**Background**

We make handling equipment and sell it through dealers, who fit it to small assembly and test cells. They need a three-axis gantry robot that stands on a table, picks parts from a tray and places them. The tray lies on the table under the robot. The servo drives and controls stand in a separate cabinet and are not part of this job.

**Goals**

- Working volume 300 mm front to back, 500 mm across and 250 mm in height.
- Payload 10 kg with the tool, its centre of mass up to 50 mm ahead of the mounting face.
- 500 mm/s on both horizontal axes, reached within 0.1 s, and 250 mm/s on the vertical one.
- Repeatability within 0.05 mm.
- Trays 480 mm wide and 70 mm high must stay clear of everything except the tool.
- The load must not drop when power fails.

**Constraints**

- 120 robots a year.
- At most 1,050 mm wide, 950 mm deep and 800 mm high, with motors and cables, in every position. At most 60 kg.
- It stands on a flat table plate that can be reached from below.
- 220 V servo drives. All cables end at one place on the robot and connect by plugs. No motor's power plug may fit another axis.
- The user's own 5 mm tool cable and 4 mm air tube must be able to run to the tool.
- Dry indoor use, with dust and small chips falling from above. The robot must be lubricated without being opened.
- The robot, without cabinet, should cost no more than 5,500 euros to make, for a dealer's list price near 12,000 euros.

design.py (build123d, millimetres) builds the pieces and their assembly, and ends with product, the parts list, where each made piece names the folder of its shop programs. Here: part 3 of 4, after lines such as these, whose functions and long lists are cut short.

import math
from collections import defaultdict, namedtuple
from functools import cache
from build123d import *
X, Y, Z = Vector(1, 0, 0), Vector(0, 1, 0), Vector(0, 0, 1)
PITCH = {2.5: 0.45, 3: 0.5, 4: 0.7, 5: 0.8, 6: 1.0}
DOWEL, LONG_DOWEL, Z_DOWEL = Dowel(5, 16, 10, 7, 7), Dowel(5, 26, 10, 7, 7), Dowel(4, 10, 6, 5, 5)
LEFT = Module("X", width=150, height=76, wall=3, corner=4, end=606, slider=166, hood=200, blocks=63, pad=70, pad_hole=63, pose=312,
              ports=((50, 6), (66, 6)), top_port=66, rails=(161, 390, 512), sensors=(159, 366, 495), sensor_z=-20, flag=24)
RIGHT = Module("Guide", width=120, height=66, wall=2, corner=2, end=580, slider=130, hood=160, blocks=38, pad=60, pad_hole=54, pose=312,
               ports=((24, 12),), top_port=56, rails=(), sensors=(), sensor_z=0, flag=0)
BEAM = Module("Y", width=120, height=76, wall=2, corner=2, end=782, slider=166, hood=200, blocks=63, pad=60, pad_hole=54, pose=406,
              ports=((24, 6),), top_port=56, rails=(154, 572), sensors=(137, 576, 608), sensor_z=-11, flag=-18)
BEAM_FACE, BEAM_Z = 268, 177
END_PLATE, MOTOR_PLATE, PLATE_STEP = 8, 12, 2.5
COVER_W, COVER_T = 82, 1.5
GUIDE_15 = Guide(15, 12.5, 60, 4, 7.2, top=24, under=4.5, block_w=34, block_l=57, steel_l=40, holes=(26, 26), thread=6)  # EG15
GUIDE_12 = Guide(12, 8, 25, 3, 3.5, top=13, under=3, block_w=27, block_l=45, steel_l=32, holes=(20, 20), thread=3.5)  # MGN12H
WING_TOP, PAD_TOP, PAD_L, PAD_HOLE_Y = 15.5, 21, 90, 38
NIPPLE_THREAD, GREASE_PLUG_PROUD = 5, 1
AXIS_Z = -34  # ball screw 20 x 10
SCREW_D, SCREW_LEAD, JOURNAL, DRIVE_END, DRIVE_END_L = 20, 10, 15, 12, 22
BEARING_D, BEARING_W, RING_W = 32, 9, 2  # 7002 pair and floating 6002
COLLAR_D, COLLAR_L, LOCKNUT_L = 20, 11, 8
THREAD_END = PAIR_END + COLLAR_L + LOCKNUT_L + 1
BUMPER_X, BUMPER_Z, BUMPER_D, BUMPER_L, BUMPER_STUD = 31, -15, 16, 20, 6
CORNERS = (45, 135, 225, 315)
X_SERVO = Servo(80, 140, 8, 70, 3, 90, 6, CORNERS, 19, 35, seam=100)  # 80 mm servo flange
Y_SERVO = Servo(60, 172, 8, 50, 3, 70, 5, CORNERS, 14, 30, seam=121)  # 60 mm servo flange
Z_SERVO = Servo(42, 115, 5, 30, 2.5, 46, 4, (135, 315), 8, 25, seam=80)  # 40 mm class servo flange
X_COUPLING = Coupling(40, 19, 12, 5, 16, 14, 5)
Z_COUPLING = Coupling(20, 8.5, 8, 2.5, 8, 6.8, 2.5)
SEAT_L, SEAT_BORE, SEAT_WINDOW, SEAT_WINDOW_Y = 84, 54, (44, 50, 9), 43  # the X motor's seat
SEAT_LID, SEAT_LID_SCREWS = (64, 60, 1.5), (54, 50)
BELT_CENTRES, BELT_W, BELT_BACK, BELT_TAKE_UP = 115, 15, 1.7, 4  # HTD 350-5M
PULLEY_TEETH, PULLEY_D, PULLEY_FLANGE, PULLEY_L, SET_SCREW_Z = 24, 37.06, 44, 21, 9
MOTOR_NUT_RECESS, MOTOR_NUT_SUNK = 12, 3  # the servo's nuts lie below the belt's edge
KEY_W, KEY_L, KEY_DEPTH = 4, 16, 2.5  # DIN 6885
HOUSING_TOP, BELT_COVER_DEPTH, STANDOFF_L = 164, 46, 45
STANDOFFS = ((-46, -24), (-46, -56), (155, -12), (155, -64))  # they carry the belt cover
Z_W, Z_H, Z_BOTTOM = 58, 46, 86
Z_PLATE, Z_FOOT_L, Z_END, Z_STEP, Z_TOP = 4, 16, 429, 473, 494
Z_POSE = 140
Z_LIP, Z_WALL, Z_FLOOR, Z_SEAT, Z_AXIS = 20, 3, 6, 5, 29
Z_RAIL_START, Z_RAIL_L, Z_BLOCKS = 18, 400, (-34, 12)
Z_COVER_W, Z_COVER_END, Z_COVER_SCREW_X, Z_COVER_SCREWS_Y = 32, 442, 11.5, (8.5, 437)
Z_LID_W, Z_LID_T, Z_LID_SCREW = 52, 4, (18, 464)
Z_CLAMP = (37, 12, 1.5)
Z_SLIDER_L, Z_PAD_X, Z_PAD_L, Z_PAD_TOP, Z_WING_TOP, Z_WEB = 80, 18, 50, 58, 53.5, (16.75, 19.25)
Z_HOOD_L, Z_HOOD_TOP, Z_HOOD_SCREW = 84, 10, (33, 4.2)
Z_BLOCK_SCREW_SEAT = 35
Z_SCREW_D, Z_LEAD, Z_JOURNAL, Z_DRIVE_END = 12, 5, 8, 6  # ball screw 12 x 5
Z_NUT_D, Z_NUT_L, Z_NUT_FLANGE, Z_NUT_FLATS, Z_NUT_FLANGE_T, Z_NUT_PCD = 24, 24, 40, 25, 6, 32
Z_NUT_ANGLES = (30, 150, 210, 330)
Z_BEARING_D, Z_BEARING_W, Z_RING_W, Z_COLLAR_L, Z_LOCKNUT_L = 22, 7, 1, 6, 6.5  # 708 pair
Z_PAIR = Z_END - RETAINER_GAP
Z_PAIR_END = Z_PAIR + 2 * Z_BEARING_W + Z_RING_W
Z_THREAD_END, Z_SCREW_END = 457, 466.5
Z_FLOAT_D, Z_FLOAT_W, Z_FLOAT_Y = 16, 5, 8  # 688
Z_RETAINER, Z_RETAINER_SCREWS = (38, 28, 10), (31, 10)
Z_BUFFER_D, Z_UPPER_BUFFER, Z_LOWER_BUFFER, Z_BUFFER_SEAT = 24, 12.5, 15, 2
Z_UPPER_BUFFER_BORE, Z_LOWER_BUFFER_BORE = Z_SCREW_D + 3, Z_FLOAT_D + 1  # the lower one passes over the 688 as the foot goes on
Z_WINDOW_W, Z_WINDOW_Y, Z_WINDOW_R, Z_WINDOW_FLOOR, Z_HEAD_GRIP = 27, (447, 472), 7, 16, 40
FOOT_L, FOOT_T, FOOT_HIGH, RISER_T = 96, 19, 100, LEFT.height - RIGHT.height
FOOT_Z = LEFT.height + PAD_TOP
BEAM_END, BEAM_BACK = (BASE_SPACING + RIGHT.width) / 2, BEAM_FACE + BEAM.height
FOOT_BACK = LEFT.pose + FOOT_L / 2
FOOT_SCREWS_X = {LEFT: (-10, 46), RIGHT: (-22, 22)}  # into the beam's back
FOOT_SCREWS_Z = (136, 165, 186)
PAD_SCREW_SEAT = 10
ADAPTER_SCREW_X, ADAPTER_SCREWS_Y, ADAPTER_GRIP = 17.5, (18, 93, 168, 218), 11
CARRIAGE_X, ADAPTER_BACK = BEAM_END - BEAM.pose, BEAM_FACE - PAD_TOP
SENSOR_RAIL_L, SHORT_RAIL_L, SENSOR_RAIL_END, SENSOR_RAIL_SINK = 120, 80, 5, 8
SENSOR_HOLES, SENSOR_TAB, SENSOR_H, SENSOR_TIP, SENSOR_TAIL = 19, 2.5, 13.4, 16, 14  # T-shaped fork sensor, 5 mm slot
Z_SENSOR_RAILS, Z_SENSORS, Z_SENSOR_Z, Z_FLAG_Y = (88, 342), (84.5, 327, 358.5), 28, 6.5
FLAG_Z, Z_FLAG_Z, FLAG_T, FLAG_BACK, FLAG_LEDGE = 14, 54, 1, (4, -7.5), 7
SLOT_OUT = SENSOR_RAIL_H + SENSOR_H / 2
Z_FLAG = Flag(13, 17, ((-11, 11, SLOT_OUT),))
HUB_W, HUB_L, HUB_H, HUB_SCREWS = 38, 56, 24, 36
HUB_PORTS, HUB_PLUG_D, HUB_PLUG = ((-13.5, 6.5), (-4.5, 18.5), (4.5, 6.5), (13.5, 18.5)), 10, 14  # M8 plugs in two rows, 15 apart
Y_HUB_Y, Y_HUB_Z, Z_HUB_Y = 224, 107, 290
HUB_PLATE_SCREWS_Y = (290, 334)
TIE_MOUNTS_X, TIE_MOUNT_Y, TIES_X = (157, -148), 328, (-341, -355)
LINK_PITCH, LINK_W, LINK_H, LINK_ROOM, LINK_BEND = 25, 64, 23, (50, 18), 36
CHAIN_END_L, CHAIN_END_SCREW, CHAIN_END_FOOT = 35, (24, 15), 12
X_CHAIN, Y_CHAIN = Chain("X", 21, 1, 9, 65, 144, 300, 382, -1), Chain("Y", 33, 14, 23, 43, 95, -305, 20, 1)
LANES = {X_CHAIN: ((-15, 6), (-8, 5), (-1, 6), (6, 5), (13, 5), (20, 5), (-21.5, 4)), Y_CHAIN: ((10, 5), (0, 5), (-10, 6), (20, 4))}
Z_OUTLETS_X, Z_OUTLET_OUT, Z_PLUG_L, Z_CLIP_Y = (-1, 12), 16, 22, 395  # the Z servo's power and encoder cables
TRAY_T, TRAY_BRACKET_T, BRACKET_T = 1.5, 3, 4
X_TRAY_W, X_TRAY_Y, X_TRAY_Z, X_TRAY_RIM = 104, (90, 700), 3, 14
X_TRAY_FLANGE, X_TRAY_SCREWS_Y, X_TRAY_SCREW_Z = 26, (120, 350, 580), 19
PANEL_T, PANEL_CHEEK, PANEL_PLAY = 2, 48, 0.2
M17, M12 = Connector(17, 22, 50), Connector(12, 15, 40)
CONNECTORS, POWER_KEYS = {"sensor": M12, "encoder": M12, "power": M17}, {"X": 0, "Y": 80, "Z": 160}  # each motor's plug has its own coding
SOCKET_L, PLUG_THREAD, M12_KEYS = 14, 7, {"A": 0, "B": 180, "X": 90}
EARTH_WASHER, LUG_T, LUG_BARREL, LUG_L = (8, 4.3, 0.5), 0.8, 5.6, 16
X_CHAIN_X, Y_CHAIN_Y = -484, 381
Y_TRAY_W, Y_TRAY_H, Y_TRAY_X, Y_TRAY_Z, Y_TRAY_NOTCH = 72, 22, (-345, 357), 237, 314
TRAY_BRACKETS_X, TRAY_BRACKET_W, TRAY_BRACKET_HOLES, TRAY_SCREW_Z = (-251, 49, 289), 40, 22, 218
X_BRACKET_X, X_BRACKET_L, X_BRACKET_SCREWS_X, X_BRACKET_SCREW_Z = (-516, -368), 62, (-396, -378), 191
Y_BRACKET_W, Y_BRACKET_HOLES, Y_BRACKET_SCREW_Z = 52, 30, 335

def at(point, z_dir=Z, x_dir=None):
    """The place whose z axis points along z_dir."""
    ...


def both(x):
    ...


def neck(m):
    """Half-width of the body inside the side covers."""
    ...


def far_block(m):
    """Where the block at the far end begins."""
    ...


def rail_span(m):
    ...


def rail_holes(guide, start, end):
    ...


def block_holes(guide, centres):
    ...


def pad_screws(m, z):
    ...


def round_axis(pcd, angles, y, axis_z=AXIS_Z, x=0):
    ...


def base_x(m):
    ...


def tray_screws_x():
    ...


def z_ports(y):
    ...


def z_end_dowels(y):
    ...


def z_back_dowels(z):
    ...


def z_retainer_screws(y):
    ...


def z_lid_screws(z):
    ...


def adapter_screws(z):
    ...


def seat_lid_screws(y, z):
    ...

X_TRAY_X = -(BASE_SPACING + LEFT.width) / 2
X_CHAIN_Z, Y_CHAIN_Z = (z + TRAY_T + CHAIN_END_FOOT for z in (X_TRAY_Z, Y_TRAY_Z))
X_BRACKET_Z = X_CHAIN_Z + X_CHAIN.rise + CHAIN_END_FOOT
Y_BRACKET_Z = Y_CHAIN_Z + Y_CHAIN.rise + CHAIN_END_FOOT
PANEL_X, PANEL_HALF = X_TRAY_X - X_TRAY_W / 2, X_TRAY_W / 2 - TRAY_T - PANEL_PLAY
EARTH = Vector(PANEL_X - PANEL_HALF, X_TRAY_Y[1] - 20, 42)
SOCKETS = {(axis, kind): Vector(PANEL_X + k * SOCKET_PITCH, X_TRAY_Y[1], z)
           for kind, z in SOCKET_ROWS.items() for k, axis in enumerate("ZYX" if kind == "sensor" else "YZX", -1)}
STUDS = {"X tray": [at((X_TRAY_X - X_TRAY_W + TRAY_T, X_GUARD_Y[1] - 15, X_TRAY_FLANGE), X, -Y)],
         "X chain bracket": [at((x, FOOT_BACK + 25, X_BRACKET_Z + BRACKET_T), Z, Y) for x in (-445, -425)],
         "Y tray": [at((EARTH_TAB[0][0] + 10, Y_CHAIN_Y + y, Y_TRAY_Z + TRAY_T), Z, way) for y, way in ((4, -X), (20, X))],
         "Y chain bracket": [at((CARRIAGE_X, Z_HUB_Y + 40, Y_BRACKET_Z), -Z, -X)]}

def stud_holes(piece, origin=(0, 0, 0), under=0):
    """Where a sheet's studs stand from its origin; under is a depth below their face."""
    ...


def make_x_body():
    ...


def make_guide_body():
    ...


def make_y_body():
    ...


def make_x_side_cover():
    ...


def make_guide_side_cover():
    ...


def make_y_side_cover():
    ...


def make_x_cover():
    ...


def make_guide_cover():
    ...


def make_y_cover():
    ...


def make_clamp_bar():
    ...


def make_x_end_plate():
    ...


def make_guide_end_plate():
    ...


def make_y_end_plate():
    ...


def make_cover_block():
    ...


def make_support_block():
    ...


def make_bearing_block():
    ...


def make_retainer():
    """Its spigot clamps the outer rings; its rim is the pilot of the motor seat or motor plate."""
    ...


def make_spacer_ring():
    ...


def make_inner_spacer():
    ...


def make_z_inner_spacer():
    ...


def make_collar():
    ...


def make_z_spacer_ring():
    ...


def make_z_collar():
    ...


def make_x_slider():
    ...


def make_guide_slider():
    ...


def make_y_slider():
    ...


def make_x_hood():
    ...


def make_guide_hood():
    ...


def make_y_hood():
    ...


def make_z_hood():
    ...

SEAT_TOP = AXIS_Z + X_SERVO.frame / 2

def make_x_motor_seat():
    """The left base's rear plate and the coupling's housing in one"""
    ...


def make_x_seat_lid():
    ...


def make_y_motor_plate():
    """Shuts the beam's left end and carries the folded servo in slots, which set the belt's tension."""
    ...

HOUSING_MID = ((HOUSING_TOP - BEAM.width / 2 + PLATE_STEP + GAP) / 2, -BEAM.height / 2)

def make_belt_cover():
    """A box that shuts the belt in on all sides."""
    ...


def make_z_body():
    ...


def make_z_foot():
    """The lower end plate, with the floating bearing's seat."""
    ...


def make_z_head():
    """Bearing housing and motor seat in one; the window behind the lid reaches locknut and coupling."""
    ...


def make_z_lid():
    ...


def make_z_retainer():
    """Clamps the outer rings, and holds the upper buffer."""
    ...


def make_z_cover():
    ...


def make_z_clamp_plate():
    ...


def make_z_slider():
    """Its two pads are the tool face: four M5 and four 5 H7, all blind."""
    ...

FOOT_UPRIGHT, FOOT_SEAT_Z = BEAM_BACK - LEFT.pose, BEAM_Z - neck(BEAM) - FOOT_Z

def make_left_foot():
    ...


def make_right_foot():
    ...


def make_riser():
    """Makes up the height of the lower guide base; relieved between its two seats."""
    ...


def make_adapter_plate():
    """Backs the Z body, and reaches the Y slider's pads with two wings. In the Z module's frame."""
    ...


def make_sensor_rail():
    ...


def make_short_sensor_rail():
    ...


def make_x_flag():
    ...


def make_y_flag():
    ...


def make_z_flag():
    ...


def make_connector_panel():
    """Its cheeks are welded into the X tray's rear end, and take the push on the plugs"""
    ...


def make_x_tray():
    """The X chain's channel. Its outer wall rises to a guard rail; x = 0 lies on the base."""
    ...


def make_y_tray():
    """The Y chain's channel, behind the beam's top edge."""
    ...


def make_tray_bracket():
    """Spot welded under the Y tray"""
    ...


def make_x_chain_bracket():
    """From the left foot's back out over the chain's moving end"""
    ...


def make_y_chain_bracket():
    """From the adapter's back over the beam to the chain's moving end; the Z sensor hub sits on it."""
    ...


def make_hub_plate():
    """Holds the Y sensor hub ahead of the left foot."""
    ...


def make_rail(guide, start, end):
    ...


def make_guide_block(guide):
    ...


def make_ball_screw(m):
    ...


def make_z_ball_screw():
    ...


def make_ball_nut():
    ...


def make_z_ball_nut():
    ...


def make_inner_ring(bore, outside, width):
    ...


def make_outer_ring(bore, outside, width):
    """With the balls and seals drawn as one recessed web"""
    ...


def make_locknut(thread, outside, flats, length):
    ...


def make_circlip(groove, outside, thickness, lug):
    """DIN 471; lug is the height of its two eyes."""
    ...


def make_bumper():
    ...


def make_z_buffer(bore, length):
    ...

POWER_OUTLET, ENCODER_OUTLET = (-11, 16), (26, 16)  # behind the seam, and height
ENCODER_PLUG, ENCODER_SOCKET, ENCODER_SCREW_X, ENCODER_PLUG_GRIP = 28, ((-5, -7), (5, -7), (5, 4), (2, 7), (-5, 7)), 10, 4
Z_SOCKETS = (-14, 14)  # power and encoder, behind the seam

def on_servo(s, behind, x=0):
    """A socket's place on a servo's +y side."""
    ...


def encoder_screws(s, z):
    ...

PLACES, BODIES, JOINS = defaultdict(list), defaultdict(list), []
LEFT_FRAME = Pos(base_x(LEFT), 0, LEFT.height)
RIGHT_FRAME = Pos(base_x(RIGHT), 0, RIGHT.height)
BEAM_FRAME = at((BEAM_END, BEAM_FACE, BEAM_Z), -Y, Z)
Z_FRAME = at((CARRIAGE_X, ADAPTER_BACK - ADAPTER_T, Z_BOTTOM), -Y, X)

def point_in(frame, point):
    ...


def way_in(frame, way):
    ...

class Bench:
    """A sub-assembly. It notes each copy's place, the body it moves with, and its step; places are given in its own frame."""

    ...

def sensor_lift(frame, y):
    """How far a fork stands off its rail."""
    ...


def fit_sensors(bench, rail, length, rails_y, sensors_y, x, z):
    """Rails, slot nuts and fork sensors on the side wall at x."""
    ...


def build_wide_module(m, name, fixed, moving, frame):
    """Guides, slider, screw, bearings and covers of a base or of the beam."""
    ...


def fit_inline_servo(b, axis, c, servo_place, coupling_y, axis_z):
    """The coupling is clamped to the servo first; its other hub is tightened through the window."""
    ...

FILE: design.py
X_SERVO_PLACE = at((0, LEFT.end + SEAT_L, AXIS_Z), -Y, X)
Y_SERVO_PLACE = at((BELT_CENTRES, BEAM.end, AXIS_Z), Y, Z)
Z_SERVO_PLACE = at((0, Z_TOP, Z_AXIS), -Y, -X)
SCREW_KEY_TOP, MOTOR_KEY_TOP = DRIVE_END / 2 - KEY_DEPTH + KEY_W, Y_SERVO.shaft / 2 + 2


def build_left_base():
    b = build_wide_module(LEFT, "left base", "frame", "gantry", LEFT_FRAME)
    fit_inline_servo(b, "X", X_COUPLING, X_SERVO_PLACE, far_block(LEFT) + THREAD_END + DRIVE_END_L - X_COUPLING.hub, AXIS_Z)
    b.screws("Cap screw M6x20", Y, round_axis(X_SERVO.pcd, CORNERS, LEFT.end + SEAT_L + X_SERVO.flange), travel=160)
    b.put("X seat lid", [Pos(0, LEFT.end + SEAT_WINDOW_Y, SEAT_TOP)])
    b.screws("Button screw M3x6 with thread lock", Z, seat_lid_screws(LEFT.end + SEAT_WINDOW_Y, SEAT_TOP + SEAT_LID[2]))
    return b


def build_beam():
    b = build_wide_module(BEAM, "beam", "gantry", "carriage", BEAM_FRAME)
    pulleys, outside = far_block(BEAM) + THREAD_END, BEAM.end + MOTOR_PLATE
    b.put("Key", [at((DRIVE_END / 2 - KEY_DEPTH, pulleys + DRIVE_END_L / 2, AXIS_Z), X)], X, 20, "Y screw")
    b.put("Screw pulley", [at((0, pulleys, AXIS_Z), Y)], Y, body="Y screw")
    b.screws("Set screw M4x6", X, [(SCREW_KEY_TOP + 6, pulleys + SET_SCREW_Z, AXIS_Z)], "Y screw", 20)
    drive = Bench("Y drive", "gantry", BEAM_FRAME)
    drive.step([drive.copy("Y servo", Y_SERVO_PLACE), drive.copy("Y rotor", Y_SERVO_PLACE, "Y rotor")])
    drive.put("Motor pulley", [at((BELT_CENTRES, pulleys, AXIS_Z), Y, Z)], Y, body="Y rotor")
    drive.screws("Set screw M4x6", Z, [(BELT_CENTRES, pulleys + SET_SCREW_Z, AXIS_Z + MOTOR_KEY_TOP + 6)], "Y rotor")
    b.take(drive, -Y, 45)
    bolts = lambda y: round_axis(Y_SERVO.pcd, CORNERS, y, x=BELT_CENTRES)
    b.screws("Cap screw M5x25", -Y, bolts(BEAM.end - Y_SERVO.flange), travel=200)
    b.screws("Washer M5", Y, bolts(outside - MOTOR_NUT_SUNK))
    b.screws("Nut M5", Y, bolts(outside - MOTOR_NUT_SUNK + 1))
    b.put("Belt", [at((BELT_CENTRES / 2, pulleys + PULLEY_L / 2, AXIS_Z), Y)], in_place="wound")  # endless: slid on with the servo lowered in its slots, then tensioned
    b.screws("Standoff", Y, [(x, outside, z) for x, z in STANDOFFS])
    b.put("Belt cover", [at((HOUSING_MID[0], outside, HOUSING_MID[1]), Y)], Y)
    b.screws("Button screw M4x8 with thread lock", Y, [(x, outside + BELT_COVER_DEPTH, z) for x, z in STANDOFFS])
    return b


def build_z_module():
    b, on_axis = Bench("Z module", "carriage", Z_FRAME), lambda y, way=Y: [at((0, y, Z_AXIS), way)]
    slider_top, retainer_face = Z_POSE + Z_SLIDER_L / 2, Z_PAIR - Z_RETAINER[2]
    blocks = [(0, Z_POSE + y) for y in Z_BLOCKS]
    b.put("Z body")
    for way, points in ((-Y, z_end_dowels(Z_PLATE + Z_DOWEL.sunk)), (Y, z_end_dowels(Z_END - Z_DOWEL.sunk)), (-Z, z_back_dowels(Z_DOWEL.sunk))):
        b.dowels("Z dowel", way, points, "Z body-1")
    b.put("Z rail", [Pos(0, Z_RAIL_START, Z_SEAT)])
    b.screws("Cap screw M3x8", Z, [(0, y, Z_SEAT + GUIDE_12.head_seat) for y in rail_holes(GUIDE_12, Z_RAIL_START, Z_RAIL_START + Z_RAIL_L)])
    b.put("Rail block 12", [Pos(x, y, Z_SEAT) for x, y in blocks], -Y, 200, "tool slide")
    # Screw, slider and head are built up on the bench and go in from the top as one
    core = Bench("Z spindle", "carriage", Z_FRAME)
    screw = core.copy("Z ball screw", on_axis(0)[0], "Z screw")
    core.step([screw, core.copy("Z ball nut", on_axis(slider_top)[0], "tool slide")])
    core.put("Z slider", [Pos(0, Z_POSE, 0)], -Y, 200, "tool slide")
    core.screws("Cap screw M3x12", Y, round_axis(Z_NUT_PCD, Z_NUT_ANGLES, slider_top + Z_NUT_FLANGE_T, Z_AXIS), "tool slide")
    stop = Bench("Z upper stop", "carriage", Z_FRAME)
    JOINS.append([*stop.put("Z retainer", on_axis(Z_PAIR, -Y)), *stop.put("Z upper buffer", on_axis(retainer_face + Z_BUFFER_SEAT, -Y), -Y), "glue"])
    core.take(stop, Y)
    core.bearing("708", (0, Z_PAIR, Z_AXIS), Y, screw, "Z screw")
    core.put("Z spacer ring", on_axis(Z_PAIR + Z_BEARING_W), Y)
    core.put("Z inner spacer", on_axis(Z_PAIR + Z_BEARING_W), Y, body="Z screw")
    core.bearing("708", (0, Z_PAIR_END - Z_BEARING_W, Z_AXIS), Y, screw, "Z screw")
    core.put("Z head", way=Y)
    core.screws("Cap screw M3x16 with thread lock", -Y, z_retainer_screws(retainer_face))
    core.put("Z collar", on_axis(Z_PAIR_END), Y, body="Z screw")
    core.put("Locknut M8", on_axis(Z_PAIR_END + Z_COLLAR_L), Y, body="Z screw")
    core.bearing("688", (0, Z_FLOAT_Y, Z_AXIS), -Y, screw, "Z screw")
    JOINS.append([*core.put("Circlip 8", on_axis(Z_FLOAT_Y, -Y), -Y, body="Z screw"), screw, "snap"])
    b.take(core, Y, Z_END + 10)
    b.screws("Cap screw M3x20", Z, [(x, y, Z_BLOCK_SCREW_SEAT) for x, y in block_holes(GUIDE_12, blocks)], "tool slide")
    foot = Bench("Z lower stop", "carriage", Z_FRAME)
    JOINS.append([*foot.put("Z foot"), *foot.put("Z lower buffer", on_axis(Z_FOOT_L - Z_BUFFER_SEAT), Y), "glue"])
    b.take(foot, -Y)
    b.screws("Button screw M4x16", -Y, z_ports(0))
    b.screws("Cap screw M4x50", Y, z_ports(Z_END + Z_HEAD_GRIP), travel=90)
    fit_inline_servo(b, "Z", Z_COUPLING, Z_SERVO_PLACE, Z_SCREW_END - Z_COUPLING.hub, Z_AXIS)
    for x, y, z in round_axis(Z_SERVO.pcd, Z_SERVO.angles, Z_TOP + Z_SERVO.flange, Z_AXIS):
        b.put("Cap screw M4x14", [at((x, y, z), Y)], path=[way_in(Z_FRAME, Y * 16), way_in(Z_FRAME, X * 2 * x)])
    b.put("Z cover", [Pos(0, 0, Z_H - COVER_T)])
    b.put("Z lid", [Pos(0, 0, Z_H)])
    b.screws("Countersunk screw M3x10", Z, z_lid_screws(Z_H + Z_LID_T))
    b.put("Z clamp plate", [Pos(0, Z_COVER_SCREWS_Y[0], Z_H)])
    b.screws("Button screw M3x8", Z, [(x, Z_COVER_SCREWS_Y[0], Z_H + Z_CLAMP[2]) for x in both(Z_COVER_SCREW_X)])
    b.put("Z hood", [Pos(0, Z_POSE, Z_H)], body="tool slide")
    for s in both(1):
        b.screws("Button screw M3x6 with thread lock", X * s, [(s * Z_W / 2, Z_POSE + y, Z_H + Z_HOOD_SCREW[1]) for y in both(Z_HOOD_SCREW[0])], "tool slide")
    fit_sensors(b, "Short sensor rail", SHORT_RAIL_L, Z_SENSOR_RAILS, Z_SENSORS, -Z_W / 2, Z_SENSOR_Z)
    b.put("Adapter plate", way=-Z)
    b.screws("Cap screw M4x20", -Z, adapter_screws(-ADAPTER_GRIP))
    return b


# ---------------------------------------------------------------- drag chains
# A chain's frame: x from its fixed pin toward the bend, z up.
CHAIN_FRAMES = {X_CHAIN: at((X_CHAIN_X, X_CHAIN.fixed_pin, X_CHAIN_Z), Z, -Y), Y_CHAIN: at((Y_CHAIN.fixed_pin, Y_CHAIN_Y, Y_CHAIN_Z))}
CHAIN_BODIES = {X_CHAIN: ("frame", "gantry"), Y_CHAIN: ("gantry", "carriage")}


def chain_pins(chain, travel=0.0):
    """The pins of a chain that has rolled on by travel: along the tray, round the bend, and straight to the moving end."""
    r, end = chain.radius, chain.side * (chain.moving_pin + travel - chain.fixed_pin)

    def on_path(s, centre):
        dx, dz = centre - end, chain.rise - r
        wrap = math.pi - math.atan2(dz, dx) + math.asin(r / math.hypot(dx, dz))
        turn, past = min(max((s - centre) / r, 0), wrap), max(s - centre - wrap * r, 0)
        return min(s, centre) + r * math.sin(turn) + past * math.cos(turn), r * (1 - math.cos(turn)) + past * math.sin(turn)

    centre = (chain.links * LINK_PITCH - math.pi * r + end) / 2
    for _ in range(6):
        s, pins = 0, [(0, 0)]
        for _ in range(chain.links):
            for _ in range(6):
                s += LINK_PITCH - math.dist(on_path(s, centre), pins[-1])
            pins.append(on_path(s, centre))
        centre += (end - pins[-1][0]) / 2
    return pins


def link_slopes(chain, travel=0.0):
    pins = chain_pins(chain, travel)
    return [math.degrees(math.atan2(b[1] - a[1], b[0] - a[0])) for a, b in zip(pins, pins[1:])]


def link_bends(chain, travel=0.0):
    """The angle at each moving link's hinge: the lower links hang on the one behind them, the upper ones on the one ahead."""
    slopes = link_slopes(chain, travel)
    bends = [b - a for a, b in zip([0, *slopes], [*slopes, 180])]
    return {f"{chain.name} chain {k + 1}": bends[k + (k >= chain.lower)] for k in range(chain.still, chain.links)}


@cache
def chain_parts(chain):
    """Piece, body and place of the fixed end, of each link and of the moving end. Links that never lift count as part of their tray's body"""
    frame, (fixed, moving), pins = CHAIN_FRAMES[chain], CHAIN_BODIES[chain], chain_pins(chain)
    links = [("Chain link", f"{chain.name} chain {k + 1}" if k >= chain.still else fixed, frame * Pos(x, 0, z) * Rot(0, -slope, 0))
             for k, ((x, z), slope) in enumerate(zip(pins, link_slopes(chain)))]
    return [("Chain fixed end", fixed, frame * Pos(-LINK_PITCH, 0, 0)), *links,
            ("Chain moving end", moving, frame * Pos(pins[-1][0], 0, pins[-1][1]) * Rot(0, 180, 0))]


def chain_end_holes(chain, moving, z):
    """The two screw holes of an end bracket, z above its foot."""
    place, x = (chain_parts(chain)[-1][2], CHAIN_END_SCREW[0]) if moving else (chain_parts(chain)[0][2], LINK_PITCH - CHAIN_END_SCREW[0])
    return [point_in(place, (x, y, z - CHAIN_END_FOOT)) for y in both(CHAIN_END_SCREW[1])]


def with_clinch_nuts(piece, body, place, *rows):
    """A sheet piece with its nuts, row by row: (side, points)."""
    b = Bench(f"{piece} with nuts", body)
    sheet, = b.put(piece, [place])
    for side, points in rows:
        JOINS.extend([nut, sheet, "press"] for nut in b.screws("Clinch nut M4", side, points, travel=10))
    return b


def fit_studs(b, piece):
    """Each bonding lead has a screw of its own, with a serrated washer under its lug."""
    for place in STUDS[piece]:
        for part, z in (("Earth washer", 0), ("Earth lug", EARTH_WASHER[2]), ("Earth screw", EARTH_WASHER[2] + LUG_T)):
            b.put(part, [place * Pos(0, 0, z)], way_in(place, Z), 10)
    return b


def fit_chain(b, chain, bracket):
    fixed, moving = CHAIN_BODIES[chain]
    for piece, body, place in chain_parts(chain):
        part, = b.put(piece, [place], body=body, in_place="opened")  # its eyes are sprung over the next one's pins
        if piece != "Chain link":
            JOINS.append([*b.put(f"{chain.name} strain relief", [place], way_in(place, Z), 25, body), part, "snap"])
    b.screws("Button screw M4x8 with thread lock", Z, chain_end_holes(chain, False, 4), fixed, 30)
    b.take(bracket)
    b.screws("Button screw M4x10 with thread lock", -Z, chain_end_holes(chain, True, 4), moving, 30)


LEFT_FOOT_SIDE = base_x(LEFT) - LEFT.pad
Y_HUB_PLACE = at((LEFT_FOOT_SIDE - BRACKET_T, Y_HUB_Y, Y_HUB_Z), -X, Z)
Z_HUB_PLACE = at((CARRIAGE_X, Z_HUB_Y, Y_BRACKET_Z + BRACKET_T), Z, Y)
BEAM_TOP = BEAM_Z + neck(BEAM)
TIE_Y, TIE_Z = BEAM_BACK + 12, 318


def hub_holes(place, z):
    return [point_in(place, (0, y, z)) for y in both(HUB_SCREWS / 2)]

def build_robot():
    b = Bench("robot", "gantry")
    b.take(build_left_base())
    b.take(build_wide_module(RIGHT, "right base", "frame", "gantry", RIGHT_FRAME))
    # Feet and beam
    b.put("Riser", [Pos(base_x(RIGHT), RIGHT.pose, FOOT_Z - RISER_T)])
    for m, foot, front, rear in ((LEFT, "Left foot", "M6x20", "M6x30"), (RIGHT, "Right foot", "M6x30", "M6x40")):
        b.put(foot, [Pos(base_x(m), m.pose, FOOT_Z)])
        b.screws(f"Cap screw {front}", Z, [(base_x(m) + x, m.pose - PAD_HOLE_Y, FOOT_Z + PAD_SCREW_SEAT) for x in both(m.pad_hole)])
        b.screws(f"Cap screw {rear}", Z, [(base_x(m) + x, m.pose + PAD_HOLE_Y, FOOT_Z + FOOT_SEAT_Z) for x in both(m.pad_hole)])
    b.take(build_beam())
    b.screws("Cap screw M6x25", Y, [(base_x(m) + x, FOOT_BACK, z) for m in (LEFT, RIGHT) for x in FOOT_SCREWS_X[m] for z in FOOT_SCREWS_Z])
    b.take(build_z_module(), -Y)
    b.screws("Cap screw M6x20", -Y, [(CARRIAGE_X + y, ADAPTER_BACK - PAD_SCREW_SEAT, BEAM_Z + x) for x, y, _ in pad_screws(BEAM, 0)], "carriage")
    flag_place = Z_FRAME * Pos(-Z_W / 2, Z_POSE + Z_FLAG_Y, Z_FLAG_Z) * Rot(0, 0, 180)
    b.put("Z flag", [flag_place], -X, body="tool slide")
    b.screws("Button screw M3x6 with thread lock", -X, [point_in(flag_place, (FLAG_T, y, 0)) for y in both(Z_FLAG.holes / 2)], "tool slide")
    # Y sensor hub
    b.take(with_clinch_nuts("Hub plate", "gantry", at((LEFT_FOOT_SIDE, Y_HUB_Y, Y_HUB_Z), -X, Y), (X, hub_holes(Y_HUB_PLACE, -BRACKET_T))), -X)
    b.screws("Button screw M4x10 with thread lock", -X, [(LEFT_FOOT_SIDE - BRACKET_T, y, Y_HUB_Z) for y in HUB_PLATE_SCREWS_Y])
    b.put("Sensor hub", [Y_HUB_PLACE], -X)
    b.screws("Cap screw M4x16", -X, hub_holes(Y_HUB_PLACE, 10))
    # X tray with the connector panel, and the X chain
    tray = Bench("X tray weldment", "frame")
    tray.put("X tray", [Pos(X_TRAY_X, 0, 0)])
    JOINS.append([*tray.put("Connector panel", [Pos(PANEL_X, X_TRAY_Y[1], 0)]), "X tray-1", "weld"])  # TIG, along the top of both walls
    nuts = tray.screws("Clinch nut M4", -Z, chain_end_holes(X_CHAIN, False, -TRAY_T)) + tray.screws("Clinch nut M4", X, [EARTH + X * PANEL_T], travel=10)
    JOINS.extend([nut, sheet, "press"] for nut, sheet in zip(nuts, ("X tray-1", "X tray-1", "Connector panel-1")))
    tray.screws("Earth washer", -X, [EARTH])
    tray.screws("Earth screw", -X, [EARTH - X * EARTH_WASHER[2]])
    JOINS.append([*tray.screws("Clinch nut M4", -X, stud_holes("X tray", under=TRAY_T)), "X tray-1", "press"])
    fit_studs(tray, "X tray")
    for (axis, kind), point in SOCKETS.items():
        tray.screws(f"{axis} {kind} socket", Y, [point])
        tray.screws(f"Socket nut M{CONNECTORS[kind].thread}", -Y, [point - Y * PANEL_T])
    b.take(tray, -X)
    b.screws("Button screw M4x8 with thread lock", -X, [(X_TRAY_X - TRAY_T, y, X_TRAY_SCREW_Z) for y in X_TRAY_SCREWS_Y], "frame", 20)
    bracket = with_clinch_nuts("X chain bracket", "gantry", Pos(X_CHAIN_X, FOOT_BACK, X_BRACKET_Z),
                               (Z, chain_end_holes(X_CHAIN, True, -BRACKET_T)), (-Z, stud_holes("X chain bracket", under=BRACKET_T)))
    fit_chain(b, X_CHAIN, fit_studs(bracket, "X chain bracket"))
    b.screws("Button screw M4x10 with thread lock", Y, [(x, FOOT_BACK + BRACKET_T, X_BRACKET_SCREW_Z) for x in X_BRACKET_SCREWS_X])
    # Y tray and chain, Z sensor hub
    tray = Bench("Y tray weldment", "gantry")
    tray.put("Y tray", [Pos(0, Y_CHAIN_Y, Y_TRAY_Z)])
    JOINS.extend([bracket, "Y tray-1", "weld"] for bracket in tray.put("Tray bracket", [Pos(x, BEAM_BACK, Y_TRAY_Z) for x in TRAY_BRACKETS_X], -Z))  # spot welds
    JOINS.extend([nut, "Y tray-1", "press"] for nut in tray.screws("Clinch nut M4", -Z, chain_end_holes(Y_CHAIN, False, -TRAY_T) + stud_holes("Y tray", under=TRAY_T)))
    b.take(fit_studs(tray, "Y tray"), Y)
    b.screws("Button screw M4x10 with thread lock", Y, [(x, BEAM_BACK + TRAY_BRACKET_T, TRAY_SCREW_Z) for x in tray_screws_x()])
    bracket = with_clinch_nuts("Y chain bracket", "carriage", Pos(CARRIAGE_X, ADAPTER_BACK, Y_BRACKET_Z),
                               (Z, chain_end_holes(Y_CHAIN, True, -BRACKET_T) + stud_holes("Y chain bracket", under=BRACKET_T)), (-Z, hub_holes(Z_HUB_PLACE, -BRACKET_T)))
    fit_chain(b, Y_CHAIN, fit_studs(bracket, "Y chain bracket"))
    b.screws("Button screw M4x10 with thread lock", Y, [(CARRIAGE_X + x, ADAPTER_BACK + BRACKET_T, Y_BRACKET_SCREW_Z) for x in both(Y_BRACKET_HOLES / 2)], "carriage")
    b.put("Sensor hub", [Z_HUB_PLACE], body="carriage")
    b.screws("Cap screw M4x16", Z, hub_holes(Z_HUB_PLACE, 10), "carriage")
    # Harness
    for (axis, kind), point in SOCKETS.items():
        b.screws(f"{axis} {kind} plug", -Y, [point - Y * (SOCKET_L - PLUG_THREAD)], "frame")
    for axis, s, place, body in (("X", X_SERVO, LEFT_FRAME * X_SERVO_PLACE, "frame"), ("Y", Y_SERVO, BEAM_FRAME * Y_SERVO_PLACE, "gantry")):
        b.put(f"{axis} motor power plug", [place * on_servo(s, POWER_OUTLET[0])], body=body)
        b.put(f"{axis} motor encoder plug", [place * on_servo(s, ENCODER_OUTLET[0])], body=body)
        b.screws("Cap screw M2.5x8", Z, [point_in(place, p) for p in encoder_screws(s, ENCODER_PLUG_GRIP)], body)
    for piece, behind, x in zip(("Z motor power plug", "Z motor encoder plug"), Z_SOCKETS, Z_OUTLETS_X):
        b.put(piece, [Z_FRAME * Z_SERVO_PLACE * on_servo(Z_SERVO, behind, x)], Y, body="carriage")
    JOINS.extend([mount, "Y body-1", "glue"] for mount in b.put("Tie mount", [Pos(x, TIE_MOUNT_Y, BEAM_TOP) for x in TIE_MOUNTS_X]))
    JOINS.append([*b.put("Cable clip", [Z_FRAME * at((0, Z_CLIP_Y, 0), -Z, -X)], Y, 20, "carriage"), "Z body-1", "glue"])
    b.put("Cable tie", [Pos(x, TIE_Y, TIE_Z) for x in TIES_X], in_place="tied")
    return b.steps


def copies(name, piece):
    return [place * piece for place in PLACES[name]]


# ================================================================ cables
def laid(body, d, *corners):
    """A cable's way on one body: straight between the corners, and round them at four diameters."""
    points = [Vector(c) for c in corners]
    ways = [(b - a).normalized() for a, b in zip(points, points[1:])]
    stops = [(points[0], ways[0])]
    for corner, before, after in zip(points[1:], ways, ways[1:]):
        back = 4 * d * math.tan(math.radians(before.get_angle(after)) / 2)
        stops += [(corner - before * back, before), (corner + after * back, after)]
    stops.append((points[-1], ways[-1]))
    kept = [b for a, b in zip([None, *stops], stops) if not a or (b[0] - a[0]).length > 0.5]
    return [[body, [round(v, 2) for v in point], [round(v, 3) for v in way]] for point, way in kept]


def in_chain(chain, lane):
    """From the moving end to the fixed one, through the middle of every link."""
    return [[body, point_in(place, (LINK_PITCH / 2, lane, 0)), way_in(place, -X)] for _, body, place in chain_parts(chain)[::-1]]


def harness():
    tails = {key: point - Y * (SOCKET_L - PLUG_THREAD + CONNECTORS[key[1]].length) for key, point in SOCKETS.items()}
    lugs = {piece: [Vector(point_in(place, (LUG_L, 0, LUG_BARREL / 2))) for place in places] for piece, places in STUDS.items()}
    x_entry, x_upper, y_upper = X_CHAIN.moving_pin + CHAIN_END_L, X_CHAIN_Z + X_CHAIN.rise, Y_CHAIN_Z + Y_CHAIN.rise
    y_ports, z_ports = ([Vector(point_in(hub, (x, HUB_L / 2 + HUB_PLUG, z))) for x, z in HUB_PORTS] for hub in (Y_HUB_PLACE, Z_HUB_PLACE))

    def down_x_chain(k, *corners):
        """From the gantry into lane k of the X chain, and through it."""
        lane, d = LANES[X_CHAIN][k]
        x = X_CHAIN_X + lane
        return laid("gantry", d, *corners, (x, Vector(corners[-1]).Y, x_upper), (x, x_entry, x_upper)) + in_chain(X_CHAIN, lane)

    def along_y_chain(k, *corners):
        """From the carriage into lane k of the Y chain, and through it."""
        lane, d = LANES[Y_CHAIN][k]
        y = Y_CHAIN_Y + lane
        return laid("carriage", d, *corners, (Vector(corners[-1]).X, y, y_upper), (Y_CHAIN.moving_pin - CHAIN_END_L, y, y_upper)) + in_chain(Y_CHAIN, lane)

    def x_exit(k):
        return Vector(X_CHAIN_X + LANES[X_CHAIN][k][0], X_CHAIN.fixed_pin + CHAIN_END_L, X_CHAIN_Z)

    def from_beam(k, tail, *corners, turn_at=(475, 225)):
        """Down the X chain in its lane k, to a plug at the panel."""
        start = x_exit(k)
        return (down_x_chain(k, *corners, (start.X, *turn_at))
                + laid("frame", LANES[X_CHAIN][k][1], start, (start.X, tail.Y - 60 - 1.5 * tail.Z, start.Z), tail - Y * 30, tail))

    def from_z(k, tail, *corners):
        """Along the Y chain in its lane k, and on down the X chain."""
        y = Y_CHAIN_Y + LANES[Y_CHAIN][k][0]
        return along_y_chain(k, *corners) + from_beam(4 - k, tail, (Y_TRAY_X[0], y, Y_CHAIN_Z), (-400, y, Y_CHAIN_Z))

    def outlet(place, s, where, x=0, down=0):
        return Vector(point_in(place, (x, s.frame / 2 + where[1] - down, -s.seam - where[0])))

    def sensor_tails(frame, x, sensors, z):
        return [Vector(point_in(frame, (x + math.copysign(SLOT_OUT + sensor_lift(frame, y), x), y, z - SENSOR_TAIL))) for y in sensors]

    x_power, x_encoder = outlet(LEFT_FRAME * X_SERVO_PLACE, X_SERVO, POWER_OUTLET), outlet(LEFT_FRAME * X_SERVO_PLACE, X_SERVO, ENCODER_OUTLET, -14, 8)
    y_power, y_encoder = outlet(BEAM_FRAME * Y_SERVO_PLACE, Y_SERVO, POWER_OUTLET), outlet(BEAM_FRAME * Y_SERVO_PLACE, Y_SERVO, ENCODER_OUTLET, -14, 6)
    z_power, z_encoder = (outlet(Z_FRAME * Z_SERVO_PLACE, Z_SERVO, (behind - M12.outside / 2, Z_OUTLET_OUT), x) for behind, x in zip(Z_SOCKETS, Z_OUTLETS_X))
    power, encoder = tails["X", "power"], tails["X", "encoder"]
    (base_lug,), (to_base, to_tray), (from_bracket, to_carriage), (carriage_lug,) = lugs.values()
    y_exit = Vector(Y_CHAIN.fixed_pin - CHAIN_END_SCREW[0], to_carriage.Y, Y_CHAIN_Z)
    cables = [
        (7, laid("frame", 7, x_power, x_power + Z * 42, (-380, 604, 100), (power.X, 604, power.Z), power)),  # X power
        (5, laid("frame", 5, x_encoder, x_encoder - X * 40, (-404, 680, encoder.Z), (-404, 628, encoder.Z), (encoder.X, 628, encoder.Z), encoder)),  # X encoder
        (6, from_beam(0, tails["Y", "power"], y_power, y_power + (0, 20, 20), *((x, TIE_Y, TIE_Z) for x in (y_power.X, *TIES_X, -420)))),
        (5, from_beam(1, tails["Y", "encoder"], y_encoder, y_encoder + Y * 24, (-290, TIE_Y, TIE_Z - 7), (-412, TIE_Y, TIE_Z - 7))),
        (6, from_z(2, tails["Z", "power"], z_power, (z_power.X, z_power.Y, 430), (-56, 328, 395))),  # with the brake's cores
        (5, from_z(1, tails["Z", "encoder"], z_encoder, (z_encoder.X, z_encoder.Y, 430), (-68, 328, 395))),
        (5, from_z(0, tails["Z", "sensor"], z_ports[3], z_ports[3] - X * 42)),
        (5, from_beam(5, tails["Y", "sensor"], y_ports[3], y_ports[3] + Y * 105, turn_at=(455, 120))),
        (4, down_x_chain(6, to_base, to_base + Y * 90) + laid("frame", 4, x_exit(6), x_exit(6) + Y * 10, base_lug - Y * 10, base_lug)),  # earth, base to gantry
        (4, laid("gantry", 4, from_bracket, from_bracket - X * 25, to_tray + (0, 35, 45), to_tray + Y * 35, to_tray)),  # earth, on to the Y tray
        (4, along_y_chain(3, carriage_lug, carriage_lug - X * 80) + laid("gantry", 4, y_exit, y_exit - X * 6, to_carriage + X * 7, to_carriage)),  # earth, on to the carriage
    ]
    for k, p in enumerate(sensor_tails(LEFT_FRAME, LEFT.width / 2, LEFT.sensors, LEFT.sensor_z)):  # X limits and home
        x, aside = p.X + 6 - 5 * k, 3.2 * (1 - k)
        end, drop = tails["X", "sensor"] + Z * aside, -415 - aside
        cables.append((3, laid("frame", 3, p, p - Z * 14, (x, p.Y + 65, 14), (x, 644, 6), (x, 644, 92 + aside), (drop, 644, 92 + aside),
                               (drop, 644, end.Z), (end.X, 638, end.Z), end)))
    for k, p in enumerate(sensor_tails(BEAM_FRAME, BEAM.width / 2, BEAM.sensors, BEAM.sensor_z)):  # Y limits and home
        x, y, z, back, port = -352 - 5 * k, TIE_MOUNT_Y - 5 * k, BEAM_TOP + 4.2, 356 - 3.5 * k, y_ports[k]
        cables.append((3, laid("gantry", 3, p, (p.X, y, p.Z), (p.X - 45, y, z), (x, y, z), (x, back, z), (y_ports[0].X, back, 212),
                               (y_ports[0].X, back, port.Z), port + Y * 20, port)))
    for k, p in enumerate(sensor_tails(Z_FRAME, -Z_W / 2, Z_SENSORS, Z_SENSOR_Z)):  # Z limits and home
        port, rise = z_ports[k], [(p.X - 2, p.Y + 18, 335)] * (k == 0)
        cables.append((3, laid("carriage", 3, p, p + (-2, 18, 0), *rise, port - X * (22 + 4 * k), port)))
    return [{"d": d, "finish": "black rubber", "through": way} for d, way in cables]


# ================================================================ motion
def chain_joints(chain):
    """Each link swings from straight to its stop."""
    parts, bends = chain_parts(chain), link_bends(chain)
    pins = [(behind, ahead, place) for (_, behind, _), (_, ahead, place) in zip(parts, parts[1:])]
    lower = [(behind, ahead, place, -Y) for behind, ahead, place in pins[chain.still:chain.lower]]
    upper = [(ahead, behind, place, Y) for behind, ahead, place in pins[:chain.lower:-1]]
    return [{"name": link, "type": "hinge", "on": on, "moves": link, "at": point_in(place, (0, 0, 0)), "axis": way_in(place, axis),
             "range": [round(-bends[link] - 0.5, 1), round(LINK_BEND - bends[link], 1)], "limp": True} for on, link, place, axis in lower + upper]


def chain_loop(chain):
    """The pin between the lower and the upper links."""
    (_, lower, _), (_, upper, place) = chain_parts(chain)[chain.lower:chain.lower + 2]
    return {"between": [lower, upper], "at": point_in(place, (0, 0, 0)), "axis": way_in(place, Y)}


def traverse(start, end, seconds):
    """X and Y move together, in short steps that both chains follow link by link."""
    count = math.ceil(max(abs(b - a) for a, b in zip(start, end)) / 10)
    steps = []
    for k in range(1, count + 1):
        x, y = (round(a + (b - a) * k / count, 2) for a, b in zip(start, end))
        move = {"X": x, "Y": y}
        for chain, travel in ((X_CHAIN, x), (Y_CHAIN, y)):
            drawn = link_bends(chain)
            move |= {link: round(bend - drawn[link], 3) for link, bend in link_bends(chain, travel).items()}
        steps.append({"move": move, "seconds": round(seconds / count, 3), "steady": True})
    return steps


def pick_and_place():
    home, pick, drop = (0, 0), (-150, -190), (120, 220)
    up, down = {"move": {"Z": 150}, "seconds": 0.8}, {"move": {"Z": -45}, "seconds": 0.8}
    return [up, *traverse(home, pick, 0.7), down, up, *traverse(pick, drop, 1.3), down, {"move": {"Z": 0}, "seconds": 0.3}, *traverse(drop, home, 0.7)]


# ================================================================ parts list
YELLOW, BRIGHT, STAINLESS, BLACK = "#c9b232 anodised", "#93949c anodised", "stainless steel", "black plastic"
EXTRUDED, PLATE, SHEET, STEEL_SHEET, STEEL = "aluminium 6063-T6", "aluminium 6061-T6", "aluminium 5052-H32", "stainless steel 304", "steel C45"


def made(material, finish, *names):
    return {name: {"folder": name.lower().replace(" ", "_"), "material": material, "finish": finish} for name in names}


def bought(what, material, finish, grams=None, threads=(), **words):
    return {"bought": what, "material": material, "finish": finish, **({"grams": grams} if grams else {}), **({"threads": list(threads)} if threads else {}), **words}


def thread(d, start, end, male=False, pitch=None):
    return {"male": male, "d": d, "pitch": pitch or PITCH[d], "from": list(start), "to": list(end)}


def parts_list():
    pieces = {
        **made(EXTRUDED, YELLOW, "X body", "Guide body", "Y body", "Z body", "X side cover", "Guide side cover", "Y side cover", "Sensor rail", "Short sensor rail"),
        **made(EXTRUDED, BRIGHT, "X cover", "Guide cover", "Y cover"),
        **made(PLATE, YELLOW, "X end plate", "Guide end plate", "Y end plate", "Cover block", "Support block", "Bearing block", "X slider", "Guide slider", "Y slider",
               "Z slider", "X motor seat", "Y motor plate", "Z head", "Z foot", "Left foot", "Right foot", "Riser", "Adapter plate"),
        **made(PLATE, "aluminium", "Z retainer"),
        **made(SHEET, YELLOW, "Clamp bar", "Z lid", "X seat lid"),
        **made(SHEET, BRIGHT, "Z cover"),
        **made(STEEL, "blackened steel", "Retainer", "Spacer ring", "Inner spacer", "Collar", "Z spacer ring", "Z inner spacer", "Z collar"),
        **made(STEEL_SHEET, STAINLESS, "X hood", "Guide hood", "Y hood", "Z hood", "Belt cover", "Z clamp plate", "X flag", "Y flag", "Z flag", "X tray", "Y tray",
               "Connector panel", "Tray bracket", "X chain bracket", "Y chain bracket", "Hub plate"),
    }
    hard = "bearing steel 100Cr6"
    for m in (LEFT, RIGHT, BEAM):
        length = rail_span(m)[1] - rail_span(m)[0]
        pieces[f"{m.name} rail"] = bought(f"profile rail size 15, EGR15U x {length}", hard, "steel", round(1.25 * length))
    pieces["Z rail"] = bought(f"profile rail size 12, MGNR12 x {Z_RAIL_L}", hard, "steel", 260)
    for guide, kind, grams in ((GUIDE_15, "EGH15CA with top grease inlet", 150), (GUIDE_12, "MGN12H", 54)):
        holes = [thread(guide.screw, (x, y, guide.top), (x, y, guide.top - guide.thread)) for x, y in block_holes(guide, [(0, 0)])]
        pieces[f"Rail block {guide.width}"] = bought(f"profile rail block size {guide.width}, {kind}", hard, "steel", grams, holes)
    for m, grams in ((LEFT, 1330), (BEAM, 1790)):
        what, end = f"ball screw 20 x 10 with flanged nut, grease inlet in its barrel, ends machined for {m.name}", far_block(m) + THREAD_END
        pieces[f"{m.name} ball screw"] = bought(what, hard, "steel", grams, [thread(JOURNAL, (0, 0, end), (0, 0, end - 13), True, 1)])
        pieces[f"{m.name} ball nut"] = bought(what, hard, "steel", 400)
    what = "ball screw 12 x 5 with flanged nut, centring spigot and grease nipple in the flange's edge, ends machined for Z"
    pieces["Z ball screw"] = bought(what, hard, "steel", 360, [thread(Z_JOURNAL, (0, 0, Z_THREAD_END), (0, 0, Z_THREAD_END - 10), True, 1)])
    pieces["Z ball nut"] = bought(what, hard, "steel", 95)
    for kind, size, grams in (("7002", "15x32x9", (10, 20)), ("708", "8x22x7", (4, 8))):
        what = f"angular contact ball bearing {kind}-2RZ {size}, sealed and greased for life, of a matched DB pair with light preload"
        pieces |= {f"{kind} {ring} ring": bought(what, hard, "steel", g) for ring, g in zip(("inner", "outer"), grams)}
    pieces |= {f"{kind} {ring} ring": {"bought": f"BEARING {kind}"} for kind in ("6002", "688") for ring in ("inner", "outer")}
    x_servo = "AC servo motor 80 frame 220 V 750 W 2.39 N m 3000 rpm with 17-bit encoder, plugs in coding 1"
    y_servo = "AC servo motor 60 frame 220 V 600 W 1.91 N m 3000 rpm with 17-bit encoder, plugs in coding 2"
    z_servo = "AC servo motor 42 frame 220 V 100 W 0.32 N m 3000 rpm with 17-bit encoder and 24 V holding brake 0.32 N m"
    for axis, c, what, grams in (("X", X_COUPLING, "jaw coupling 40 x 50, clamp hubs 19 and 12", (58, 66, 6)), ("Z", Z_COUPLING, "jaw coupling 20 x 25, clamp hubs 8 and 6", (7, 7, 1))):
        hole = [thread(c.screw, (c.screw_x, -0.5, c.hub / 2), (c.screw_x, -0.35 * c.d, c.hub / 2))]
        pieces |= {f"{axis} motor hub": bought(what, PLATE, "aluminium", grams[0], hole), f"{axis} screw hub": bought(what, PLATE, "aluminium", grams[1], hole),
                   f"{axis} spider": bought(what, "TPU", "red plastic", grams[2])}
    for name, bore, key_top in (("Screw pulley", DRIVE_END, SCREW_KEY_TOP), ("Motor pulley", Y_SERVO.shaft, MOTOR_KEY_TOP)):
        hole = [thread(4, (PULLEY_D / 2 - 2, 0, SET_SCREW_Z), (key_top, 0, SET_SCREW_Z))]
        pieces[name] = bought(f"timing pulley HTD 5M 24 teeth, bore {bore} with keyway", PLATE, "aluminium", 52, hole)
    chain = "enclosed drag chain 18 x 50, pitch 25, with clip-on lids and end brackets"

    def socket_thread(c, place):
        return thread(c.thread, point_in(place, (0, 0, 0)), point_in(place, (0, 0, PLUG_THREAD)), True, 1)

    def servo_threads(s):
        return [socket_thread(M17, on_servo(s, POWER_OUTLET[0])), *(thread(2.5, a, b) for a, b in zip(encoder_screws(s, 0), encoder_screws(s, -5)))]

    def plug(what, c, grams):
        return bought(what, "PA6-GF30", BLACK, grams, [thread(c.thread, (0, 0, 0), (0, 0, PLUG_THREAD), pitch=1)])

    z_sockets = [[socket_thread(M12, on_servo(Z_SERVO, behind, x))] for behind, x in zip(Z_SOCKETS, Z_OUTLETS_X)]
    for name, c, insert, grams in (("X power", M17, "3 + PE, 630 V 20 A, coding 1", 35), ("Y power", M17, "3 + PE, 630 V 20 A, coding 2", 35),
                                   ("Z power", M17, "3 + PE, 630 V 14 A, with two separate brake contacts, coding 3", 35),
                                   ("X encoder", M12, "12 poles, shielded, A-coded, 1.5 A", 14), ("Y encoder", M12, "17 poles, shielded, A-coded, 1.5 A", 14),
                                   ("Z encoder", M12, "8 poles, shielded, X-coded, 0.5 A", 14), ("X sensor", M12, "5 poles, A-coded, 4 A", 14),
                                   ("Y sensor", M12, "5 poles, B-coded, 4 A", 14), ("Z sensor", M12, "8 poles, A-coded, 2 A", 14)):
        pieces[f"{name} socket"] = bought(f"keyed circular bulkhead connector M{c.thread}, {insert}", "zinc", "nickel", grams,
                                          [thread(c.thread, (0, 0, 0), (0, 0, -SOCKET_L), True, 1)])
        pieces[f"{name} plug"] = plug(f"keyed circular cable plug M{c.thread}, {insert}", c, grams)
    for c in (M17, M12):
        pieces[f"Socket nut M{c.thread}"] = bought(f"connector panel nut M{c.thread}x1", "brass C360", "nickel", threads=[thread(c.thread, (0, 0, 0), (0, 0, 3), pitch=1)])
    for name, pin in (("Dowel", DOWEL), ("Long dowel", LONG_DOWEL), ("Z dowel", Z_DOWEL)):
        pieces[name] = {"bought": f"ISO2338 {pin.d}x{pin.length}"}
    pieces |= {
        "X servo": bought(x_servo, PLATE, "#26262a paint", 2200, servo_threads(X_SERVO)), "X rotor": bought(x_servo, STEEL, "steel", 700),
        "Y servo": bought(y_servo, PLATE, "#26262a paint", 1450, servo_threads(Y_SERVO)), "Y rotor": bought(y_servo, STEEL, "steel", 480),
        "Z servo": bought(z_servo, PLATE, "#e4e4ea paint", 560, z_sockets[0]), "Z rotor": bought(z_servo, STEEL, "steel", 120),
        "Z encoder": bought(z_servo, "PA6-GF30", "#45454d plastic", 60, z_sockets[1]),
        **{f"{axis} motor power plug": plug(f"keyed servo power plug M17, 3 + PE, 630 V 20 A, coding {k}", M17, 15) for k, axis in enumerate("XY", 1)},
        **{f"{axis} motor encoder plug": bought(f"keyed servo encoder plug, 7 poles, shielded, coding {k}", "PA6-GF30", BLACK, 15) for k, axis in enumerate("XY", 1)},
        "Z motor power plug": plug("keyed angled power plug M12, M-coded, 5 + PE, 630 V 8 A", M12, 10),
        "Z motor encoder plug": plug("keyed angled plug M12, 8 poles, shielded, A-coded, 2 A", M12, 10),
        "Belt": bought("timing belt HTD 350-5M, 15 wide", "rubber CR", "black rubber", 20),
        "Key": bought("parallel key DIN 6885 A 4x4x16", STEEL, "steel"),
        "Locknut M15": bought("bearing locknut M15x1, self-locking", STEEL, "blackened steel", threads=[thread(JOURNAL, (0, 0, 0), (0, 0, LOCKNUT_L), pitch=1)]),
        "Locknut M8": bought("bearing locknut M8x1, self-locking", STEEL, "blackened steel", threads=[thread(Z_JOURNAL, (0, 0, 0), (0, 0, Z_LOCKNUT_L), pitch=1)]),
        "Circlip 15": bought("circlip DIN 471 15x1", "spring steel", "blackened steel", flexible=True),
        "Circlip 8": bought("circlip DIN 471 8x0.8", "spring steel", "blackened steel", flexible=True),
        "Bumper": bought(f"polyurethane bumper {BUMPER_D} x {BUMPER_L}, 90 Shore A, with M4 stud", "TPU", "black rubber", 6, [thread(4, (0, 0, 0), (0, 0, -BUMPER_STUD), True)]),
        "Z upper buffer": bought(f"polyurethane ring buffer 24 x {Z_UPPER_BUFFER_BORE} x {Z_UPPER_BUFFER}", "TPU", "black rubber"),
        "Z lower buffer": bought(f"polyurethane ring buffer 24 x {Z_LOWER_BUFFER_BORE} x {Z_LOWER_BUFFER}", "TPU", "black rubber"),
        "Standoff": bought("hexagon spacer M4 x 45, male and female", "free-cutting steel 11SMnPb30", "zinc steel",
                           threads=[thread(4, (0, 0, 0), (0, 0, -8), True), thread(4, (0, 0, STANDOFF_L), (0, 0, STANDOFF_L - 10))]),
        "Fork sensor": bought("photoelectric fork sensor EE-SX672 24 V with plug, limit or home switch", "PBT-GF30", BLACK, 4),
        "Slot nut": bought("double slot nut M3, 19 apart", "mild steel S235", "zinc steel", threads=[thread(3, (0, y, 0), (0, y, -3)) for y in both(SENSOR_HOLES / 2)]),
        "Sensor hub": bought("passive M8 junction box 24 V, three ways and trunk, with plugs", "PBT-GF30", BLACK, 70),
        "Chain link": bought(chain, "PA6-GF30", "#303034 plastic", 17), "Chain fixed end": bought(chain, "PA6-GF30", "#303034 plastic", 18),
        "Chain moving end": bought(chain, "PA6-GF30", "#303034 plastic", 18),
        "Grease nipple": bought("flush grease nipple DIN 3405 A M6", "free-cutting steel 11SMnPb30", "zinc steel", threads=[thread(6, (0, 0, 0), (0, 0, -NIPPLE_THREAD), True)]),
        "Sensor spacer": bought("round spacer 7 x 3.2 x 10", PLATE, "#26262a anodised"),
        "X strain relief": bought("push-in strain relief insert for drag chain 18 x 50, seven cables and two spare ways", "TPE", "black rubber"),
        "Y strain relief": bought("push-in strain relief insert for drag chain 18 x 50, four cables and two spare ways", "TPE", "black rubber"),
        "Cable clip": bought("self-adhesive twin cable clip", "PA6", BLACK),
        "Earth screw": {"bought": "ISO7380 M4x8", "finish": STAINLESS},
        "Earth washer": bought("serrated lock washer DIN 6798 A 4.3", STEEL_SHEET, STAINLESS),
        "Earth lug": bought("crimp ring terminal M4 for 2.5 mm2", "copper", "tin"),
        "Tie mount": bought("self-adhesive cable tie mount 20 x 20", "PA6", "white plastic"),
        "Cable tie": bought("cable tie 3 x 100", "PA6", "white plastic", flexible=True),
        "Nut M5": {"bought": "ISO7040 M5"}, "Washer M5": {"bought": "ISO7089 M5"},
        # The hardened 400 series kind, made for stainless sheet
        "Clinch nut M4": {"bought": "CLINCH M4", "material": "stainless steel 420", "finish": STAINLESS},
    }
    standards = {"Cap screw": "ISO4762", "Button screw": "ISO7380", "Countersunk screw": "ISO10642", "Set screw": "ISO4026"}
    for name in PLACES:  # screws so named come with a patch of thread lock
        kind, _, size = name.removesuffix(" with thread lock").rpartition(" ")
        if kind in standards:
            pieces[name] = {"bought": f"{standards[kind]} {size}", "finish": STAINLESS}
    return pieces


if __name__ == "__main__":
    order = build_robot()
    assembly = Compound(children=[
        *copies("X body", make_x_body()),  # X body
        *copies("Guide body", make_guide_body()),  # Guide body
        *copies("Y body", make_y_body()),  # Y body
        *copies("Z body", make_z_body()),  # Z body
        *copies("X side cover", make_x_side_cover()),  # X side cover
        *copies("Guide side cover", make_guide_side_cover()),  # Guide side cover
        *copies("Y side cover", make_y_side_cover()),  # Y side cover
        *copies("X cover", make_x_cover()),  # X cover
        *copies("Guide cover", make_guide_cover()),  # Guide cover
        *copies("Y cover", make_y_cover()),  # Y cover
        *copies("Z cover", make_z_cover()),  # Z cover
        *copies("Clamp bar", make_clamp_bar()),  # Clamp bar
        *copies("X end plate", make_x_end_plate()),  # X end plate
        *copies("Guide end plate", make_guide_end_plate()),  # Guide end plate
        *copies("Y end plate", make_y_end_plate()),  # Y end plate
        *copies("Cover block", make_cover_block()),  # Cover block
        *copies("Support block", make_support_block()),  # Support block
        *copies("Bearing block", make_bearing_block()),  # Bearing block
        *copies("Retainer", make_retainer()),  # Retainer
        *copies("Spacer ring", make_spacer_ring()),  # Spacer ring
        *copies("Inner spacer", make_inner_spacer()),  # Inner spacer
        *copies("Collar", make_collar()),  # Collar
        *copies("X slider", make_x_slider()),  # X slider
        *copies("Guide slider", make_guide_slider()),  # Guide slider
        *copies("Y slider", make_y_slider()),  # Y slider
        *copies("Z slider", make_z_slider()),  # Z slider
        *copies("X hood", make_x_hood()),  # X hood
        *copies("Guide hood", make_guide_hood()),  # Guide hood
        *copies("Y hood", make_y_hood()),  # Y hood
        *copies("Z hood", make_z_hood()),  # Z hood
        *copies("X motor seat", make_x_motor_seat()),  # X motor seat
        *copies("X seat lid", make_x_seat_lid()),  # X seat lid
        *copies("Y motor plate", make_y_motor_plate()),  # Y motor plate
        *copies("Belt cover", make_belt_cover()),  # Belt cover
        *copies("Z foot", make_z_foot()),  # Z foot
        *copies("Z head", make_z_head()),  # Z head
        *copies("Z lid", make_z_lid()),  # Z lid
        *copies("Z retainer", make_z_retainer()),  # Z retainer
        *copies("Z spacer ring", make_z_spacer_ring()),  # Z spacer ring
        *copies("Z inner spacer", make_z_inner_spacer()),  # Z inner spacer
        *copies("Z collar", make_z_collar()),  # Z collar
        *copies("Z clamp plate", make_z_clamp_plate()),  # Z clamp plate
        *copies("Left foot", make_left_foot()),  # Left foot
        *copies("Right foot", make_right_foot()),  # Right foot
        *copies("Riser", make_riser()),  # Riser
        *copies("Adapter plate", make_adapter_plate()),  # Adapter plate
        *copies("Sensor rail", make_sensor_rail()),  # Sensor rail
        *copies("Short sensor rail", make_short_sensor_rail()),  # Short sensor rail
        *copies("X flag", make_x_flag()),  # X flag
        *copies("Y flag", make_y_flag()),  # Y flag
        *copies("Z flag", make_z_flag()),  # Z flag
        *copies("X tray", make_x_tray()),  # X tray
        *copies("Connector panel", make_connector_panel()),  # Connector panel
        *copies("Y tray", make_y_tray()),  # Y tray
        *copies("Tray bracket", make_tray_bracket()),  # Tray bracket
        *copies("X chain bracket", make_x_chain_bracket()),  # X chain bracket
        *copies("Y chain bracket", make_y_chain_bracket()),  # Y chain bracket
        *copies("Hub plate", make_hub_plate()),  # Hub plate
        *copies("X rail", make_rail(GUIDE_15, *rail_span(LEFT))),  # X rail
        *copies("Guide rail", make_rail(GUIDE_15, *rail_span(RIGHT))),  # Guide rail
        *copies("Y rail", make_rail(GUIDE_15, *rail_span(BEAM))),  # Y rail
        *copies("Z rail", make_rail(GUIDE_12, 0, Z_RAIL_L)),  # Z rail
        *copies("Rail block 15", make_guide_block(GUIDE_15)),  # Rail block 15
        *copies("Rail block 12", make_guide_block(GUIDE_12)),  # Rail block 12
        *copies("X ball screw", make_ball_screw(LEFT)),  # X ball screw
        *copies("Y ball screw", make_ball_screw(BEAM)),  # Y ball screw
        *copies("Z ball screw", make_z_ball_screw()),  # Z ball screw
        *copies("X ball nut", make_ball_nut()),  # X ball nut
        *copies("Y ball nut", make_ball_nut()),  # Y ball nut
        *copies("Z ball nut", make_z_ball_nut()),  # Z ball nut
        *copies("7002 inner ring", make_inner_ring(JOURNAL, BEARING_D, BEARING_W)),  # 7002 inner ring
        *copies("7002 outer ring", make_outer_ring(JOURNAL, BEARING_D, BEARING_W)),  # 7002 outer ring
        *copies("6002 inner ring", make_inner_ring(JOURNAL, BEARING_D, BEARING_W)),  # 6002 inner ring
        *copies("6002 outer ring", make_outer_ring(JOURNAL, BEARING_D, BEARING_W)),  # 6002 outer ring
        *copies("708 inner ring", make_inner_ring(Z_JOURNAL, Z_BEARING_D, Z_BEARING_W)),  # 708 inner ring
        *copies("708 outer ring", make_outer_ring(Z_JOURNAL, Z_BEARING_D, Z_BEARING_W)),  # 708 outer ring
        *copies("688 inner ring", make_inner_ring(Z_JOURNAL, Z_FLOAT_D, Z_FLOAT_W)),  # 688 inner ring
        *copies("688 outer ring", make_outer_ring(Z_JOURNAL, Z_FLOAT_D, Z_FLOAT_W)),  # 688 outer ring
        *copies("Locknut M15", make_locknut(JOURNAL, 25, 22, LOCKNUT_L)),  # Locknut M15
        *copies("Locknut M8", make_locknut(Z_JOURNAL, 16, 14, Z_LOCKNUT_L)),  # Locknut M8
        *copies("Circlip 15", make_circlip(14.3, 19, 1, 3.6)),  # Circlip 15
        *copies("Circlip 8", make_circlip(7.6, 10.4, 0.8, 3.2)),  # Circlip 8
        *copies("Bumper", make_bumper()),  # Bumper

        *copies("Z upper buffer", make_z_buffer(Z_UPPER_BUFFER_BORE, Z_UPPER_BUFFER)),  # Z upper buffer
